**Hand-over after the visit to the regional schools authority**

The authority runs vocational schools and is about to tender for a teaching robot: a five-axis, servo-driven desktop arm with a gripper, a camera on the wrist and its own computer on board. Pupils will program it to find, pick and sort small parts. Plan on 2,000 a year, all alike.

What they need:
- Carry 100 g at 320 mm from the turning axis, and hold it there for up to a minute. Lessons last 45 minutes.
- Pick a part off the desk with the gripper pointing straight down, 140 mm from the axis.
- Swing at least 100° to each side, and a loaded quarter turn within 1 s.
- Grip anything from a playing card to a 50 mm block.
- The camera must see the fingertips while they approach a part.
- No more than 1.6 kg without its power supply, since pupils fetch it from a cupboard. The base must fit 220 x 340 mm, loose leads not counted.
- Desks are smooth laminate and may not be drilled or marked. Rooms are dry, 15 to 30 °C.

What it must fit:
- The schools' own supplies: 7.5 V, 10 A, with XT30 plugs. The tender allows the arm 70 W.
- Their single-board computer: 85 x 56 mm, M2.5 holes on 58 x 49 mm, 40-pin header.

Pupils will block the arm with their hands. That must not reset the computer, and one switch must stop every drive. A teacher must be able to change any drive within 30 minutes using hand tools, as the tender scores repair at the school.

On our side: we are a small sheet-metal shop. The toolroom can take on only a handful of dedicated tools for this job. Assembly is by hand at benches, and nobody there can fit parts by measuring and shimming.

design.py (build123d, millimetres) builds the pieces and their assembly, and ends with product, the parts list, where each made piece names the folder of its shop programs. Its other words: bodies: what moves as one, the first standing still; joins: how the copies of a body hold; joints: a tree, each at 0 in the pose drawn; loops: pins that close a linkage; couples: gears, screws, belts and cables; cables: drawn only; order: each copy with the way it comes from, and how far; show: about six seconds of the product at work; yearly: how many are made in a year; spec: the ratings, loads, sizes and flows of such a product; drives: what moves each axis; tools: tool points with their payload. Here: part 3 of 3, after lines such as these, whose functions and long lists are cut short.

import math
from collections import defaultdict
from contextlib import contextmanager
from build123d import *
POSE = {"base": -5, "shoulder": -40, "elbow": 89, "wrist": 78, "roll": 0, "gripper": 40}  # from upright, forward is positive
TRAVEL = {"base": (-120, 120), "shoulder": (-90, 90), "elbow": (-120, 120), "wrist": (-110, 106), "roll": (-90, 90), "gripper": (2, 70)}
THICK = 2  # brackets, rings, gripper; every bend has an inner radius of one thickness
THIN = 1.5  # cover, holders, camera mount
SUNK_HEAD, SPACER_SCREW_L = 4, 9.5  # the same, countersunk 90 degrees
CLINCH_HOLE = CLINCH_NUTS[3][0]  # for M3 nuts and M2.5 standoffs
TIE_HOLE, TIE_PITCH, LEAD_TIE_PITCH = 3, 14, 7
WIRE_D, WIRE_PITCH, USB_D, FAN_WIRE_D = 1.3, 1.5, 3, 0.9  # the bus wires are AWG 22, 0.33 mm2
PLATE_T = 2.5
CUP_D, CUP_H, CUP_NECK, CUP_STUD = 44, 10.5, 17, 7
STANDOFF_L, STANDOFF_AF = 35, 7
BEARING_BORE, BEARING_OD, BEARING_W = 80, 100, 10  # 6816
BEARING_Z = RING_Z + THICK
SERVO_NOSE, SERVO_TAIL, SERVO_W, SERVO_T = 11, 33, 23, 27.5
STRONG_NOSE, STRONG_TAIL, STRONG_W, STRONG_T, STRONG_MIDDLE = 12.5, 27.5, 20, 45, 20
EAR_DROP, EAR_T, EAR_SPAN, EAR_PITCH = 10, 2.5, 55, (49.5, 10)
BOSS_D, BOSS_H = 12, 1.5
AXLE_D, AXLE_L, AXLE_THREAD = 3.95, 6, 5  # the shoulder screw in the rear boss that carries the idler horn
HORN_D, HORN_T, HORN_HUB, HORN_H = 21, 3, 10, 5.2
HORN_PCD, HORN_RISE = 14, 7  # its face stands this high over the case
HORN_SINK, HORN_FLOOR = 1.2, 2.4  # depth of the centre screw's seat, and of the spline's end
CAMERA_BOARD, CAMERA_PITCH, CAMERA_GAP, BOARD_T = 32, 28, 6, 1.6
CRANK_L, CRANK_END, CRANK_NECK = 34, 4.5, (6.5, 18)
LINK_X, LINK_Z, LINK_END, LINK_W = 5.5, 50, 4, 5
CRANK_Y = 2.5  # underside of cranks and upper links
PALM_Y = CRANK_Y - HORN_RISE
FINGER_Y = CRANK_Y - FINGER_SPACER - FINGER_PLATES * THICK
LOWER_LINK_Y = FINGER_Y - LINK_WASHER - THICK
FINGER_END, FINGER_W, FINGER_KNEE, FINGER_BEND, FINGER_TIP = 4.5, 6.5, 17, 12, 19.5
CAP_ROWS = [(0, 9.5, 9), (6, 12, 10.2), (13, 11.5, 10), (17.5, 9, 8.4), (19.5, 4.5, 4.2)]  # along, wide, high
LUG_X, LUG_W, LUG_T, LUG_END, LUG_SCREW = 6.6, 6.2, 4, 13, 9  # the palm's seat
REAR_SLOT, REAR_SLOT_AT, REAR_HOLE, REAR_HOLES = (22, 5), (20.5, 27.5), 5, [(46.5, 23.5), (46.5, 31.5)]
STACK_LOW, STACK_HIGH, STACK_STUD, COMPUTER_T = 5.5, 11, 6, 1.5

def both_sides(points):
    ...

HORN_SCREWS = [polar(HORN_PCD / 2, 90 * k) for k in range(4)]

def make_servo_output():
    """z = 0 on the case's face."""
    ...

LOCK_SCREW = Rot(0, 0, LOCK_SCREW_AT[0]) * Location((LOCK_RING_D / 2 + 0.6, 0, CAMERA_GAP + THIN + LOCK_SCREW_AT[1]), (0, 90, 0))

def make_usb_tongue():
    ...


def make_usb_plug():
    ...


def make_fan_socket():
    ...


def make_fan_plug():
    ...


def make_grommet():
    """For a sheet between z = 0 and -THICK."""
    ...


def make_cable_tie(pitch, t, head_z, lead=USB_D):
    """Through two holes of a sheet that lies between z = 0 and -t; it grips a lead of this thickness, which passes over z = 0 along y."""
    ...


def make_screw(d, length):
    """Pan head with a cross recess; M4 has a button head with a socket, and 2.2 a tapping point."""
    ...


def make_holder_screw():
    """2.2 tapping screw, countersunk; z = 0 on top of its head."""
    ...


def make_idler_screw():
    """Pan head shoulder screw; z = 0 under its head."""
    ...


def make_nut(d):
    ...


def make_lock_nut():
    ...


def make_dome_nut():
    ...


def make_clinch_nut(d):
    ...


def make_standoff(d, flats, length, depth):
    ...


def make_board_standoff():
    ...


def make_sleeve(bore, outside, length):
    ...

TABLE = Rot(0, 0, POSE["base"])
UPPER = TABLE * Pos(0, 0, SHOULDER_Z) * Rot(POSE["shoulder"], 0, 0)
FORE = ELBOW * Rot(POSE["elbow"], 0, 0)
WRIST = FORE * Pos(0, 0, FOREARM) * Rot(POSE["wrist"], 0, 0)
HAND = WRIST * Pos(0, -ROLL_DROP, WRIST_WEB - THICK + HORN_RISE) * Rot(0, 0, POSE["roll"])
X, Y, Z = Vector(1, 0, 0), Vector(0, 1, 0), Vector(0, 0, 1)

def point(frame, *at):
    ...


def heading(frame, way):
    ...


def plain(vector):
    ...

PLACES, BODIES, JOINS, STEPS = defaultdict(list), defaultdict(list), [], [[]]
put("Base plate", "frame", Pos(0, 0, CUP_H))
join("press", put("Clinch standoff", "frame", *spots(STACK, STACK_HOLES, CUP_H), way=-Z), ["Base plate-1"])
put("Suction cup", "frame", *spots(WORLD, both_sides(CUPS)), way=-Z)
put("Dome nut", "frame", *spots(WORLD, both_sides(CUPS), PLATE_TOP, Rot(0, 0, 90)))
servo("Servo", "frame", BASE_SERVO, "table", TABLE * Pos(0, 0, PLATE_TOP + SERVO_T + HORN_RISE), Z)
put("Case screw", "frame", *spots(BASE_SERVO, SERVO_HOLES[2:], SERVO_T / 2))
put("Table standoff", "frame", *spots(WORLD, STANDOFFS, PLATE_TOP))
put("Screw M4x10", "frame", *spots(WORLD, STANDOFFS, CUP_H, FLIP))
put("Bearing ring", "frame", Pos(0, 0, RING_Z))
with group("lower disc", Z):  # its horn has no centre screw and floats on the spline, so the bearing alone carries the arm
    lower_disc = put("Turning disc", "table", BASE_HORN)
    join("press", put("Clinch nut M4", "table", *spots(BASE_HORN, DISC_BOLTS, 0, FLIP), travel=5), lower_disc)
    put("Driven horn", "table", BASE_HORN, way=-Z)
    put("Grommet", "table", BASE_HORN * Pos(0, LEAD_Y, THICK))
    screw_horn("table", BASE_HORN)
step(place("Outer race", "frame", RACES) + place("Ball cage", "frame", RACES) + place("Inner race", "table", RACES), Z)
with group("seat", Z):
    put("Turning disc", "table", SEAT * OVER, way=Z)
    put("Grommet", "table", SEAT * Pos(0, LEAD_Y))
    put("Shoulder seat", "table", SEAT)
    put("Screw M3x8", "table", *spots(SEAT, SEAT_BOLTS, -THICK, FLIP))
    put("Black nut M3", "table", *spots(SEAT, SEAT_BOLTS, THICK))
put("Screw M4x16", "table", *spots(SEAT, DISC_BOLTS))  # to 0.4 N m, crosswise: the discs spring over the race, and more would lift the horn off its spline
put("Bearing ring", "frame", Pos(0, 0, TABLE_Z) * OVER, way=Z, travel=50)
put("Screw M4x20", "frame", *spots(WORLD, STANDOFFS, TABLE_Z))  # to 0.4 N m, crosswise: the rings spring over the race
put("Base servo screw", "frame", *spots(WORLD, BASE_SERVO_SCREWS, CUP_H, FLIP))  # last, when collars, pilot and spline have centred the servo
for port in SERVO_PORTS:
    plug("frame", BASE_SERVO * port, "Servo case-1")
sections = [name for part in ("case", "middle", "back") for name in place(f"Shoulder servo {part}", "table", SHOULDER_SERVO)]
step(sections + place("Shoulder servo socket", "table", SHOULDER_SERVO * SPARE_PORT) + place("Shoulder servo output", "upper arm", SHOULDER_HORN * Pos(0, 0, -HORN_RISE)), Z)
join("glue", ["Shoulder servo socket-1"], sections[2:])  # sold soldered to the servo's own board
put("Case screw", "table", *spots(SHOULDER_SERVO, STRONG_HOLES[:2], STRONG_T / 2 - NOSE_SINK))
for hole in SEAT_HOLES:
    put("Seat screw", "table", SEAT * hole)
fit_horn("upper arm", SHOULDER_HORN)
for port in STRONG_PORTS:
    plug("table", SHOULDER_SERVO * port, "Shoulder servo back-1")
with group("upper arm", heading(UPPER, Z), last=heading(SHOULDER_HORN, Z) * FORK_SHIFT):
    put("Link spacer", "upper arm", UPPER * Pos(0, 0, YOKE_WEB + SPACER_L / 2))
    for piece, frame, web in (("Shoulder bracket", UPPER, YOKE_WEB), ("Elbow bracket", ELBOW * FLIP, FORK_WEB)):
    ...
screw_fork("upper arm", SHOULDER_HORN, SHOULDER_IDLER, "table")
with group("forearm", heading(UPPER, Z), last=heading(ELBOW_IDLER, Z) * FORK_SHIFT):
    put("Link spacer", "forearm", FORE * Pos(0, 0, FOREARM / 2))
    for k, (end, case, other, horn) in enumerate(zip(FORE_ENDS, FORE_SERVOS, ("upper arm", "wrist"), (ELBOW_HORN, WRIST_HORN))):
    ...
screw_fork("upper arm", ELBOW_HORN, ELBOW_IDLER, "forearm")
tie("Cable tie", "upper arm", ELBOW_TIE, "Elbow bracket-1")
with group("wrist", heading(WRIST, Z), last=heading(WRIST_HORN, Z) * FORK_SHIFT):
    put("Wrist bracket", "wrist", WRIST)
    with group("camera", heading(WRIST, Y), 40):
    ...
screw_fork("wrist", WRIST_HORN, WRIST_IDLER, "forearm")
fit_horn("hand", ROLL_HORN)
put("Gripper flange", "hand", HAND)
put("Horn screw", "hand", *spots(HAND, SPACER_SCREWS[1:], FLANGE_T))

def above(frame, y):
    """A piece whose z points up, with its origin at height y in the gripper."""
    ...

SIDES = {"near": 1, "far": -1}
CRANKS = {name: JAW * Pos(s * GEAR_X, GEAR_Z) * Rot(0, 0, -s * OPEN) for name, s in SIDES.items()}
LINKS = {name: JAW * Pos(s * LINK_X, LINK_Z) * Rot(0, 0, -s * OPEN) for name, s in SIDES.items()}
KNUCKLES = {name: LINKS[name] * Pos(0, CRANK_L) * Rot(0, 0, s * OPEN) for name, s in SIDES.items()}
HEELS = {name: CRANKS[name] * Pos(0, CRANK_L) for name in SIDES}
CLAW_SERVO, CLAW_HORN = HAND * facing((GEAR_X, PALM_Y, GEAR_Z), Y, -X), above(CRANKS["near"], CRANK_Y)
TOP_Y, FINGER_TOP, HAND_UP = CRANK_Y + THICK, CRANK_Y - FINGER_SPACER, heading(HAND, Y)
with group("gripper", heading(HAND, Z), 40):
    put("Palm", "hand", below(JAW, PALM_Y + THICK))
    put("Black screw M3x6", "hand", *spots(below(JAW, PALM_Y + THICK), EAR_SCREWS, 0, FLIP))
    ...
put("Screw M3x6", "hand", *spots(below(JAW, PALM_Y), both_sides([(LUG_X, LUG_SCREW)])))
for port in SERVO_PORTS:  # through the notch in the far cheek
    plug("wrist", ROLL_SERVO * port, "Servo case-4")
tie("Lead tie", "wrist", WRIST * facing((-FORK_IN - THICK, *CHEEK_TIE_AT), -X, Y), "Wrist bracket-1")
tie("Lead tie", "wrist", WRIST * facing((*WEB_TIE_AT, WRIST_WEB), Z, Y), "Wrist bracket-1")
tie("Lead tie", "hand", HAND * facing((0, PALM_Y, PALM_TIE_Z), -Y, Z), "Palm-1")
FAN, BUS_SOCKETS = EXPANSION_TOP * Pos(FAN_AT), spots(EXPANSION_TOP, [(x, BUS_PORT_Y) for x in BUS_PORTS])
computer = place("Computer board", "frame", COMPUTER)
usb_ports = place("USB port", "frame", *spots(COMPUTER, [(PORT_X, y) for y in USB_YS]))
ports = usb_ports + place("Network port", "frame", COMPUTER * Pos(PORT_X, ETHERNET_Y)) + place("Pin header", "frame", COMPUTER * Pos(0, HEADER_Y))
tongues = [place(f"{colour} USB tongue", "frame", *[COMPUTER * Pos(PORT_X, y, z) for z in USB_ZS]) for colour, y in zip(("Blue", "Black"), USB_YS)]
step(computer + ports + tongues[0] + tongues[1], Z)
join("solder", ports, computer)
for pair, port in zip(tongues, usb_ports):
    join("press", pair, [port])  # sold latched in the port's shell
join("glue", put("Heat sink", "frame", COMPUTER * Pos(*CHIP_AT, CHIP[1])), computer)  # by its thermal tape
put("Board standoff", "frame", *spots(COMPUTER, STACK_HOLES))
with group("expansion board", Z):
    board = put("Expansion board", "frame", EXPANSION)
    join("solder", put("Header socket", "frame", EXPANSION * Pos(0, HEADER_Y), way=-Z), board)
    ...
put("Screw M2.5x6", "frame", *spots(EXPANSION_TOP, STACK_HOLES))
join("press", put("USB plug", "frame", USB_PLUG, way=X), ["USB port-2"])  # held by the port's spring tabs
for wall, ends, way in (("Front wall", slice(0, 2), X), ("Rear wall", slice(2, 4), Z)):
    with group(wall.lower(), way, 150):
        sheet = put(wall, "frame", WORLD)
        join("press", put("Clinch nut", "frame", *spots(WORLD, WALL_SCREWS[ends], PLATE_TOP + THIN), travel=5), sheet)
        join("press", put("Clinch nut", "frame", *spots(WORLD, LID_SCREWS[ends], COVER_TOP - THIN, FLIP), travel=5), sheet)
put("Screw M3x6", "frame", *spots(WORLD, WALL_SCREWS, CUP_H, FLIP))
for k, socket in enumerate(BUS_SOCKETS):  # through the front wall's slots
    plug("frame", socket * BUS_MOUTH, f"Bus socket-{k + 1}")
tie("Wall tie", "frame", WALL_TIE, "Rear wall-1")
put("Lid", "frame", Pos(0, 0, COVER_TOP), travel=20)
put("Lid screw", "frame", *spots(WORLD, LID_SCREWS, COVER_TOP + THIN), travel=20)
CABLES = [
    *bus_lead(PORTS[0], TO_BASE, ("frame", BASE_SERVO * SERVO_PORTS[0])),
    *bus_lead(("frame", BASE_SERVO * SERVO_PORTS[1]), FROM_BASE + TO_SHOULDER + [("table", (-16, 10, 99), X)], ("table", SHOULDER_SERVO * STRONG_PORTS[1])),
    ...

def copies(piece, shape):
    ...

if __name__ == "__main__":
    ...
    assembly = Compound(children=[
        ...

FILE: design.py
        *copies("Fan socket", make_fan_socket()),  # Fan socket
        *copies("Fan plug", make_fan_plug()),  # Fan plug
        *copies("USB plug", make_usb_plug()),  # USB plug
        *copies("Cable tie", make_cable_tie(TIE_PITCH, THICK, -THICK - 3.6)),  # Cable tie
        *copies("Wall tie", make_cable_tie(REAR_HOLES[1][1] - REAR_HOLES[0][1] - REAR_HOLE + 2, THIN, USB_D)),  # Wall tie
        *copies("Lead tie", make_cable_tie(LEAD_TIE_PITCH, THICK, -THICK - 3.6, WIRE_D)),  # Lead tie
        *copies("Grommet", make_grommet()),  # Grommet
        *copies("Dome nut", make_dome_nut()),  # Dome nut
        *copies("Lock nut", make_lock_nut()),  # Lock nut
        *copies("Clinch nut", make_clinch_nut(3)),  # Clinch nut
        *copies("Clinch nut M4", make_clinch_nut(4)),  # Clinch nut M4
        *copies("Clinch standoff", make_sleeve(2.5, CLINCH_HOLE, PLATE_T + STACK_LOW)),  # Clinch standoff
        *copies("Shoulder servo output", make_servo_output()),  # Shoulder servo output
        *copies("Gripper servo output", make_servo_output()),  # Gripper servo output
        *copies("Blue USB tongue", make_usb_tongue()),  # Blue USB tongue
        *copies("Black USB tongue", make_usb_tongue()),  # Black USB tongue
        *copies("Table standoff", make_standoff(4, STANDOFF_AF, STANDOFF_L, 10)),  # Table standoff
        *copies("Board standoff", make_board_standoff()),  # Board standoff
        *copies("Ear spacer", make_sleeve(3, 5, EAR_DROP)),  # Ear spacer
        *copies("Camera spacer", make_standoff(2, 4, CAMERA_GAP, CAMERA_GAP)),  # Camera spacer
        *copies("Nut M2.5", make_nut(2.5)),  # Nut M2.5
        *copies("Black nut M3", make_nut(3)),  # Black nut M3
        *copies("Horn screw", make_screw(2, 5)),  # Horn screw
        *copies("Camera screw", make_screw(2, 4)),  # Camera screw
        *copies("Lens screw", make_screw(1.6, 3)),  # Lens screw
        *copies("Case screw", make_screw(2.2, 6.5)),  # Case screw
        *copies("Spacer screw", make_screw(2.2, SPACER_SCREW_L)),  # Spacer screw
        *copies("Base servo screw", make_screw(2.2, SPACER_SCREW_L)),  # Base servo screw
        *copies("Holder screw", make_holder_screw()),  # Holder screw
        *copies("Seat screw", make_holder_screw()),  # Seat screw
        *copies("Idler screw", make_idler_screw()),  # Idler screw
        *copies("Screw M2.5x6", make_screw(2.5, 6)),  # Screw M2.5x6
        *copies("Screw M2.5x14", make_screw(2.5, 14)),  # Screw M2.5x14
        *copies("Centre screw", make_screw(3, 6)),  # Centre screw
        *copies("Screw M3x6", make_screw(3, 6)),  # Screw M3x6
        *copies("Black screw M3x6", make_screw(3, 6)),  # Black screw M3x6
        *copies("Lid screw", make_screw(3, 6)),  # Lid screw
        *copies("Screw M3x8", make_screw(3, 8)),  # Screw M3x8
        *copies("Screw M3x16", make_screw(3, 16)),  # Screw M3x16
        *copies("Pivot screw", make_screw(3, 20)),  # Pivot screw
        *copies("Screw M4x10", make_screw(4, 10)),  # Screw M4x10
        *copies("Screw M4x16", make_screw(4, 16)),  # Screw M4x16
        *copies("Screw M4x20", make_screw(4, 20)),  # Screw M4x20
    ])


# ================================================================ product
def thread(d, pitch, start, end, male=False):
    return {"male": male, "d": d, "pitch": pitch, "from": list(start), "to": list(end)}


def made(piece, material, finish, **more):
    return {piece: {"folder": piece.lower().replace(" ", "_"), "material": material, "finish": finish, **more}}


def bought(name, material, finish, grams, **more):
    return {"bought": name, "material": material, "finish": finish, "grams": grams, **more}


def hinge(name, on, moves, frame, axis, span=None):
    return {"name": name, "type": "hinge", "on": on, "moves": moves, "at": plain(frame.position), "axis": plain(heading(frame, axis)), **({"range": span} if span else {})}


def travel(joint, way=1):
    return sorted(way * (end - POSE[joint]) for end in TRAVEL[joint])


def drive(joint, kind, copy, stall, speed):
    return {"joint": joint, "by": [f"{kind} case-{copy}", f"{kind} output-{copy}"], "rated": stall / 2, "peak": stall, "speed": speed, "brake": False}


def pose(seconds, **angles):
    return {"move": {joint: angle - POSE[joint] for joint, angle in angles.items()}, "seconds": seconds}


SHEET, BAR, STEEL = "aluminium 5052-H32", "aluminium 6061-T6", "free-cutting steel 11SMnPb30"
BLUE, BLACK, DARK = "#05a0f0 anodised aluminium", "black paint", "#1c1c1e anodised aluminium"
LINK_LEVELS = (("upper", CRANK_Y + THICK / 2), ("lower", LOWER_LINK_Y + THICK / 2))
LIGHT_SERVO = "serial bus servo 44 x 23 x 35, 7.4 V 3 A, 1.7 N m, 240 deg, stall protected, metal gears, potentiometer, rear boss tapped M3"
STRONG_SERVO = "serial bus servo 40 x 20, 7.4 V 4 A, 2.5 N m, 240 deg, stall protected, metal gears, potentiometer, rear boss tapped M3"
EARED_SERVO = "serial bus servo 40 x 20 x 41 with ears, 7.4 V 3 A, 1.7 N m, stall protected, metal gears, potentiometer"
BEARING = "thin section bearing 80 x 100 x 10, radial, 15 kN"
CAMERA_MODULE = "USB camera module 32 x 32, 640 x 480, M12 lens 120 deg, 5 V 0.13 A"
SINGLE_BOARD = "single-board computer 85 x 56 with memory card, 40-pin header, 5 V 3 A"
DISC_HORN = "servo horn, aluminium disc 21 mm, 25T, four M2 holes on 14"
SUNK_SCREW = "countersunk tapping screw 2.2 x 9.5, cross recess"
COOLING_FAN = "axial fan 25 x 25 x 10, 5 V 0.5 W, 4 m3/h"
OUTPUT_THREAD = [thread(3, 0.5, (0, 0, HORN_RISE - HORN_FLOOR), (0, 0, HORN_RISE - HORN_FLOOR - 6))]
HORN_THREADS = [thread(2, 0.4, (x, y, 0), (x, y, -HORN_T)) for x, y in HORN_SCREWS]
boss_thread = lambda t: [thread(3, 0.5, (0, 0, -t / 2 - BOSS_H), (0, 0, AXLE_THREAD - t / 2))]
end_threads = lambda d, pitch, length, depth: [thread(d, pitch, (0, 0, 0), (0, 0, depth)), thread(d, pitch, (0, 0, length), (0, 0, length - depth))]

product = {
    "name": "Desktop servo robot arm with camera",
    "yearly": 2000,
    "pieces": {
        **{k: v for piece in ("Base plate", "Front wall", "Rear wall", "Lid", "Camera bridge", "Camera housing") for k, v in made(piece, SHEET, BLACK).items()},
        **{k: v for piece in ("Bearing ring", "Turning disc", "Shoulder seat", "Shoulder bracket", "Elbow bracket", "Servo holder", "Wrist bracket") for k, v in made(piece, SHEET, BLUE).items()},
        **{k: v for piece in ("Palm", "Driven crank", "Idle crank", "Follower link", "Finger plate") for k, v in made(piece, SHEET, DARK).items()},
        **made("Gripper flange", BAR, DARK, threads=[thread(3, 0.5, (x, PALM_Y + THICK, z), (x, PALM_Y + THICK + LUG_T, z)) for x, z in both_sides([(LUG_X, LUG_SCREW)])]),
        **made("Link post", STEEL, "nickel"),
        **made("Finger spacer", STEEL, "blackened steel"),
        **made("Link washer", STEEL, "blackened steel"),
        **made("Link spacer", "PA6-GF30", "black plastic"),
        **made("Finger cap", "TPE", "black plastic"),
        **made("Expansion board", "FR4", "black plastic"),
        "Servo case": bought(LIGHT_SERVO, "pa6, glass-filled", "black plastic", 43, threads=boss_thread(SERVO_T)),
        "Servo output": bought(LIGHT_SERVO, "brass", "brass", 2, threads=OUTPUT_THREAD),
        "Shoulder servo case": bought(STRONG_SERVO, "pa6, glass-filled", "black plastic", 23),
        "Shoulder servo middle": bought(STRONG_SERVO, "aluminium", BLUE, 30),
        "Shoulder servo back": bought(STRONG_SERVO, "pa6, glass-filled", "black plastic", 8, threads=boss_thread(STRONG_T)),
        "Shoulder servo socket": bought(STRONG_SERVO, "pa66 with brass pins", "white plastic", 0.3),
        "Shoulder servo output": bought(STRONG_SERVO, "brass", "brass", 2, threads=OUTPUT_THREAD),
        "Gripper servo case": bought(EARED_SERVO, "pa6, glass-filled", "black plastic", 53),
        "Gripper servo output": bought(EARED_SERVO, "brass", "brass", 2, threads=OUTPUT_THREAD),
        "Driven horn": bought(DISC_HORN + ", black", "aluminium", DARK, 3, threads=HORN_THREADS),
        "Gripper horn": bought(DISC_HORN + ", bright", "aluminium", "aluminium", 3, threads=HORN_THREADS),
        "Idler horn": bought("servo idler horn, hard-anodised aluminium disc 21 mm, bore 4, four M2 holes on 14", "aluminium", DARK, 2.7, threads=HORN_THREADS),
        "Outer race": bought(BEARING, "bearing steel", "ground steel", 69.8),
        "Inner race": bought(BEARING, "bearing steel", "ground steel", 62.5),
        "Ball cage": bought(BEARING, "steel balls in a brass cage", "brass", 19.3),
        "Suction cup": bought("suction cup 44 mm with M4 stud", "pvc on a steel stud", "clear", 6, threads=[thread(4, 0.7, (0, 0, CUP_H), (0, 0, CUP_H + CUP_STUD), True)]),
        "Camera board": bought(CAMERA_MODULE, "FR4", "black plastic", 5),
        "Camera lens": bought(CAMERA_MODULE, "pc", "black plastic", 4, threads=[thread(1.6, 0.35, plain(LOCK_SCREW.position), plain(point(LOCK_SCREW, 0, 0, -3.5)))]),
        "Camera glass": bought(CAMERA_MODULE, "glass", "#2b2530 plastic", 0.5),
        "Computer board": bought(SINGLE_BOARD, "FR4", "green plastic", 26),
        "Network port": bought(SINGLE_BOARD, "brass", "nickel", 5),
        "USB port": bought(SINGLE_BOARD, "brass", "nickel", 5),
        "Blue USB tongue": bought(SINGLE_BOARD, "pbt", "blue plastic", 0.3),
        "Black USB tongue": bought(SINGLE_BOARD, "pbt", "black plastic", 0.3),
        "Pin header": bought(SINGLE_BOARD, "pbt with brass pins", "black plastic", 3),
        "Heat sink": bought("self-adhesive heat sink 14 x 14 x 6", "aluminium", "aluminium", 1.8),
        "Fan frame": bought(COOLING_FAN, "pbt, glass-filled", "black plastic", 4),
        "Fan rotor": bought(COOLING_FAN, "pbt, glass-filled", "dark grey plastic", 2.5),
        "Header socket": bought("HAT stacking connector, female, 40-way, 2.54 mm pitch, 8.5 mm high, 3 A", "pbt with bronze contacts", "black plastic", 3),
        "Power socket": bought("board power connector XT30PW-M, keyed, right angle, 15 A", "pa66 with brass contacts", "yellow plastic", 1.3),
        "Bus socket": bought("board connector socket, 3-way, 2.5 mm pitch, right angle, keyed, 3 A", "pa66 with brass pins", "white plastic", 0.5),
        "Bus plug": bought("crimp connector plug, 3-way, 2.5 mm pitch, keyed, 3 A", "pa66 with bronze contacts", "white plastic", 0.4),
        "Fan socket": bought("board connector socket, 2-way, 2 mm pitch, 2 A", "pa66 with brass pins", "white plastic", 0.2),
        "Fan plug": bought("crimp connector plug, 2-way, 2 mm pitch, 2 A", "pa66 with bronze contacts", "white plastic", 0.1),
        "USB plug": bought("USB plug, USB-A, right angle, moulded on a 3 mm cable, 2 A", "pvc, with a steel shell", "black plastic", 6),
        "Grommet": bought("rubber grommet for a 16 mm hole, 16 x 12, 2 mm panel", "rubber", "black rubber", 1.44, flexible=True),
        "Cable tie": bought("cable tie 2.5 x 100, nylon, 80 N", "pa66", "natural white nylon", 0.3, flexible=True),
        "Wall tie": bought("cable tie 2.5 x 100, black nylon, 80 N", "pa66", "black plastic", 0.3, flexible=True),
        "Lead tie": bought("cable tie 2.5 x 60, black nylon, 80 N", "pa66", "black plastic", 0.2, flexible=True),
        "Table standoff": bought("hexagon standoff M4 x 35, female-female, 7 across flats, brass", "brass", "brass", 10.4, threads=end_threads(4, 0.7, STANDOFF_L, 10)),
        "Board standoff": bought("male-female hexagon standoff M2.5 x 11 + 6, 5 across flats, brass", "brass", "brass", 2, threads=[thread(2.5, 0.45, (0, 0, 0), (0, 0, -STACK_STUD), True), thread(2.5, 0.45, (0, 0, STACK_HIGH), (0, 0, STACK_HIGH - STACK_STUD))]),

        "Ear spacer": bought("aluminium round spacer M3 x 10, threaded, outside 5", "aluminium", DARK, 0.4, threads=[thread(3, 0.5, (0, 0, 0), (0, 0, EAR_DROP))]),
        "Camera spacer": bought("hexagon standoff M2 x 6, female-female, 4 across flats, brass", "brass", "brass", 0.5, threads=[thread(2, 0.4, (0, 0, 0), (0, 0, CAMERA_GAP))]),
        "Horn screw": {"bought": "ISO7045 M2x5", "finish": "nickel"},
        "Camera screw": {"bought": "ISO7045 M2x4", "finish": "nickel"},
        "Lens screw": {"bought": "ISO7045 M1.6x3", "finish": "nickel"},
        "Case screw": {"bought": "TAPPING 2.2x6.5", "finish": "blackened steel"},
        "Spacer screw": {"bought": "TAPPING 2.2x9.5", "finish": "blackened steel"},
        "Base servo screw": {"bought": "TAPPING 2.2x9.5", "finish": "blackened steel"},
        **{piece: bought(SUNK_SCREW, "steel", "blackened steel", 0.2, threads=[thread(2.2, -0.8, (0, 0, -1), (0, 0, -SPACER_SCREW_L), True)]) for piece in ("Holder screw", "Seat screw")},
        "Idler screw": bought("pan head shoulder screw 4 x 6, M3, hardened", "alloy steel", "nickel", 1.2, threads=[thread(3, 0.5, (0, 0, -AXLE_L), (0, 0, -AXLE_L - AXLE_THREAD), True)]),
        "Screw M2.5x6": {"bought": "ISO7045 M2.5x6", "finish": "nickel"},
        "Screw M2.5x14": {"bought": "ISO7045 M2.5x14", "finish": "nickel"},
        "Centre screw": {"bought": "ISO7045 M3x6", "finish": "nickel"},
        "Screw M3x6": {"bought": "ISO7045 M3x6", "finish": "nickel"},
        "Black screw M3x6": {"bought": "ISO7045 M3x6", "finish": "blackened steel"},
        "Lid screw": {"bought": "ISO7045 M3x6", "finish": "blackened steel"},
        "Screw M3x8": {"bought": "ISO7045 M3x8", "finish": "nickel"},
        "Screw M3x16": {"bought": "ISO7045 M3x16", "finish": "nickel"},
        "Pivot screw": {"bought": "ISO7045 M3x20", "finish": "nickel"},
        "Screw M4x10": {"bought": "ISO7380 M4x10", "finish": "nickel"},
        "Screw M4x16": {"bought": "ISO7380 M4x16", "finish": "nickel"},
        "Screw M4x20": {"bought": "ISO7380 M4x20", "finish": "nickel"},
        "Nut M2.5": {"bought": "ISO4032 M2.5", "finish": "nickel"},
        "Black nut M3": {"bought": "ISO4032 M3", "finish": "blackened steel"},
        "Lock nut": {"bought": "ISO10511 M3", "finish": "nickel"},
        "Dome nut": {"bought": "DIN1587 M4", "finish": "nickel"},
        "Clinch nut": {"bought": "CLINCH M3", "finish": "nickel"},
        "Clinch nut M4": {"bought": "CLINCH M4", "finish": "nickel"},
        "Clinch standoff": {"bought": "STANDOFF M2.5x8", "finish": "nickel"},
    },
    "bodies": dict(BODIES),
    "joins": JOINS,
    "joints": [
        hinge("base", "frame", "table", TABLE * Pos(0, 0, BEARING_Z + BEARING_W / 2), Z, travel("base")),
        hinge("shoulder", "table", "upper arm", UPPER, X, travel("shoulder")),
        hinge("elbow", "upper arm", "forearm", FORE, X, travel("elbow")),
        hinge("wrist", "forearm", "wrist", WRIST, X, travel("wrist")),
        hinge("roll", "wrist", "hand", HAND, Z, travel("roll")),
        hinge("gripper", "hand", "near crank", CLAW_HORN, Z, travel("gripper")),
        hinge("far crank", "hand", "far crank", above(CRANKS["far"], CRANK_Y), Z, travel("gripper", -1)),
        *[hinge(f"{name} finger", f"{name} crank", f"{name} finger", above(HEELS[name], CRANK_Y), Z) for name in SIDES],
        *[hinge(f"{name} {level} link", "hand", f"{name} {level} link", above(LINKS[name], y), Z) for name in SIDES for level, y in LINK_LEVELS],
        hinge("fan", "frame", "fan", FAN, Z),
    ],
    "loops": [{"between": [f"{name} {level} link", f"{name} finger"], "at": plain(above(KNUCKLES[name], y).position), "axis": plain(HAND_UP)} for name in SIDES for level, y in LINK_LEVELS],
    "couples": [{"follows": "far crank", "drive": "gripper", "ratio": -1, "between": ["Idle crank-1", "Driven crank-1"]}],
    "drives": [
        drive("base", "Servo", 1, 1.7, 273),
        drive("shoulder", "Shoulder servo", 1, 2.5, 300),
        drive("elbow", "Servo", 2, 1.7, 273),
        drive("wrist", "Servo", 3, 1.7, 273),
        drive("roll", "Servo", 4, 1.7, 273),
        drive("gripper", "Gripper servo", 1, 1.7, 273),
    ],
    "tools": [{"on": "Finger cap-1", "at": plain(point(HAND, 0, (FINGER_TOP + FINGER_Y) / 2, LINK_Z + CRANK_L + FINGER_KNEE + CAP_ROWS[1][0])), "payload_kg": 0.1}],
    "cables": CABLES,
    "order": STEPS[0],
    "show": [
        pose(1.2, base=-25, shoulder=15, elbow=55, wrist=100, roll=-30, gripper=70),
        pose(0.8, shoulder=20, elbow=64, wrist=96),
        pose(0.5, gripper=33),
        pose(0.9, shoulder=-5, elbow=30, wrist=20),
        pose(1.2, base=25, roll=60),
        pose(1, shoulder=20, elbow=64, wrist=96),
        pose(0.4, gripper=70),
        pose(0.5, shoulder=5, elbow=50),
        pose(1.2, **POSE),
    ],
    "spec": {"grams": 1540, "volts": 7.5, "watts": 70},  # without the adapter and the stop button
}
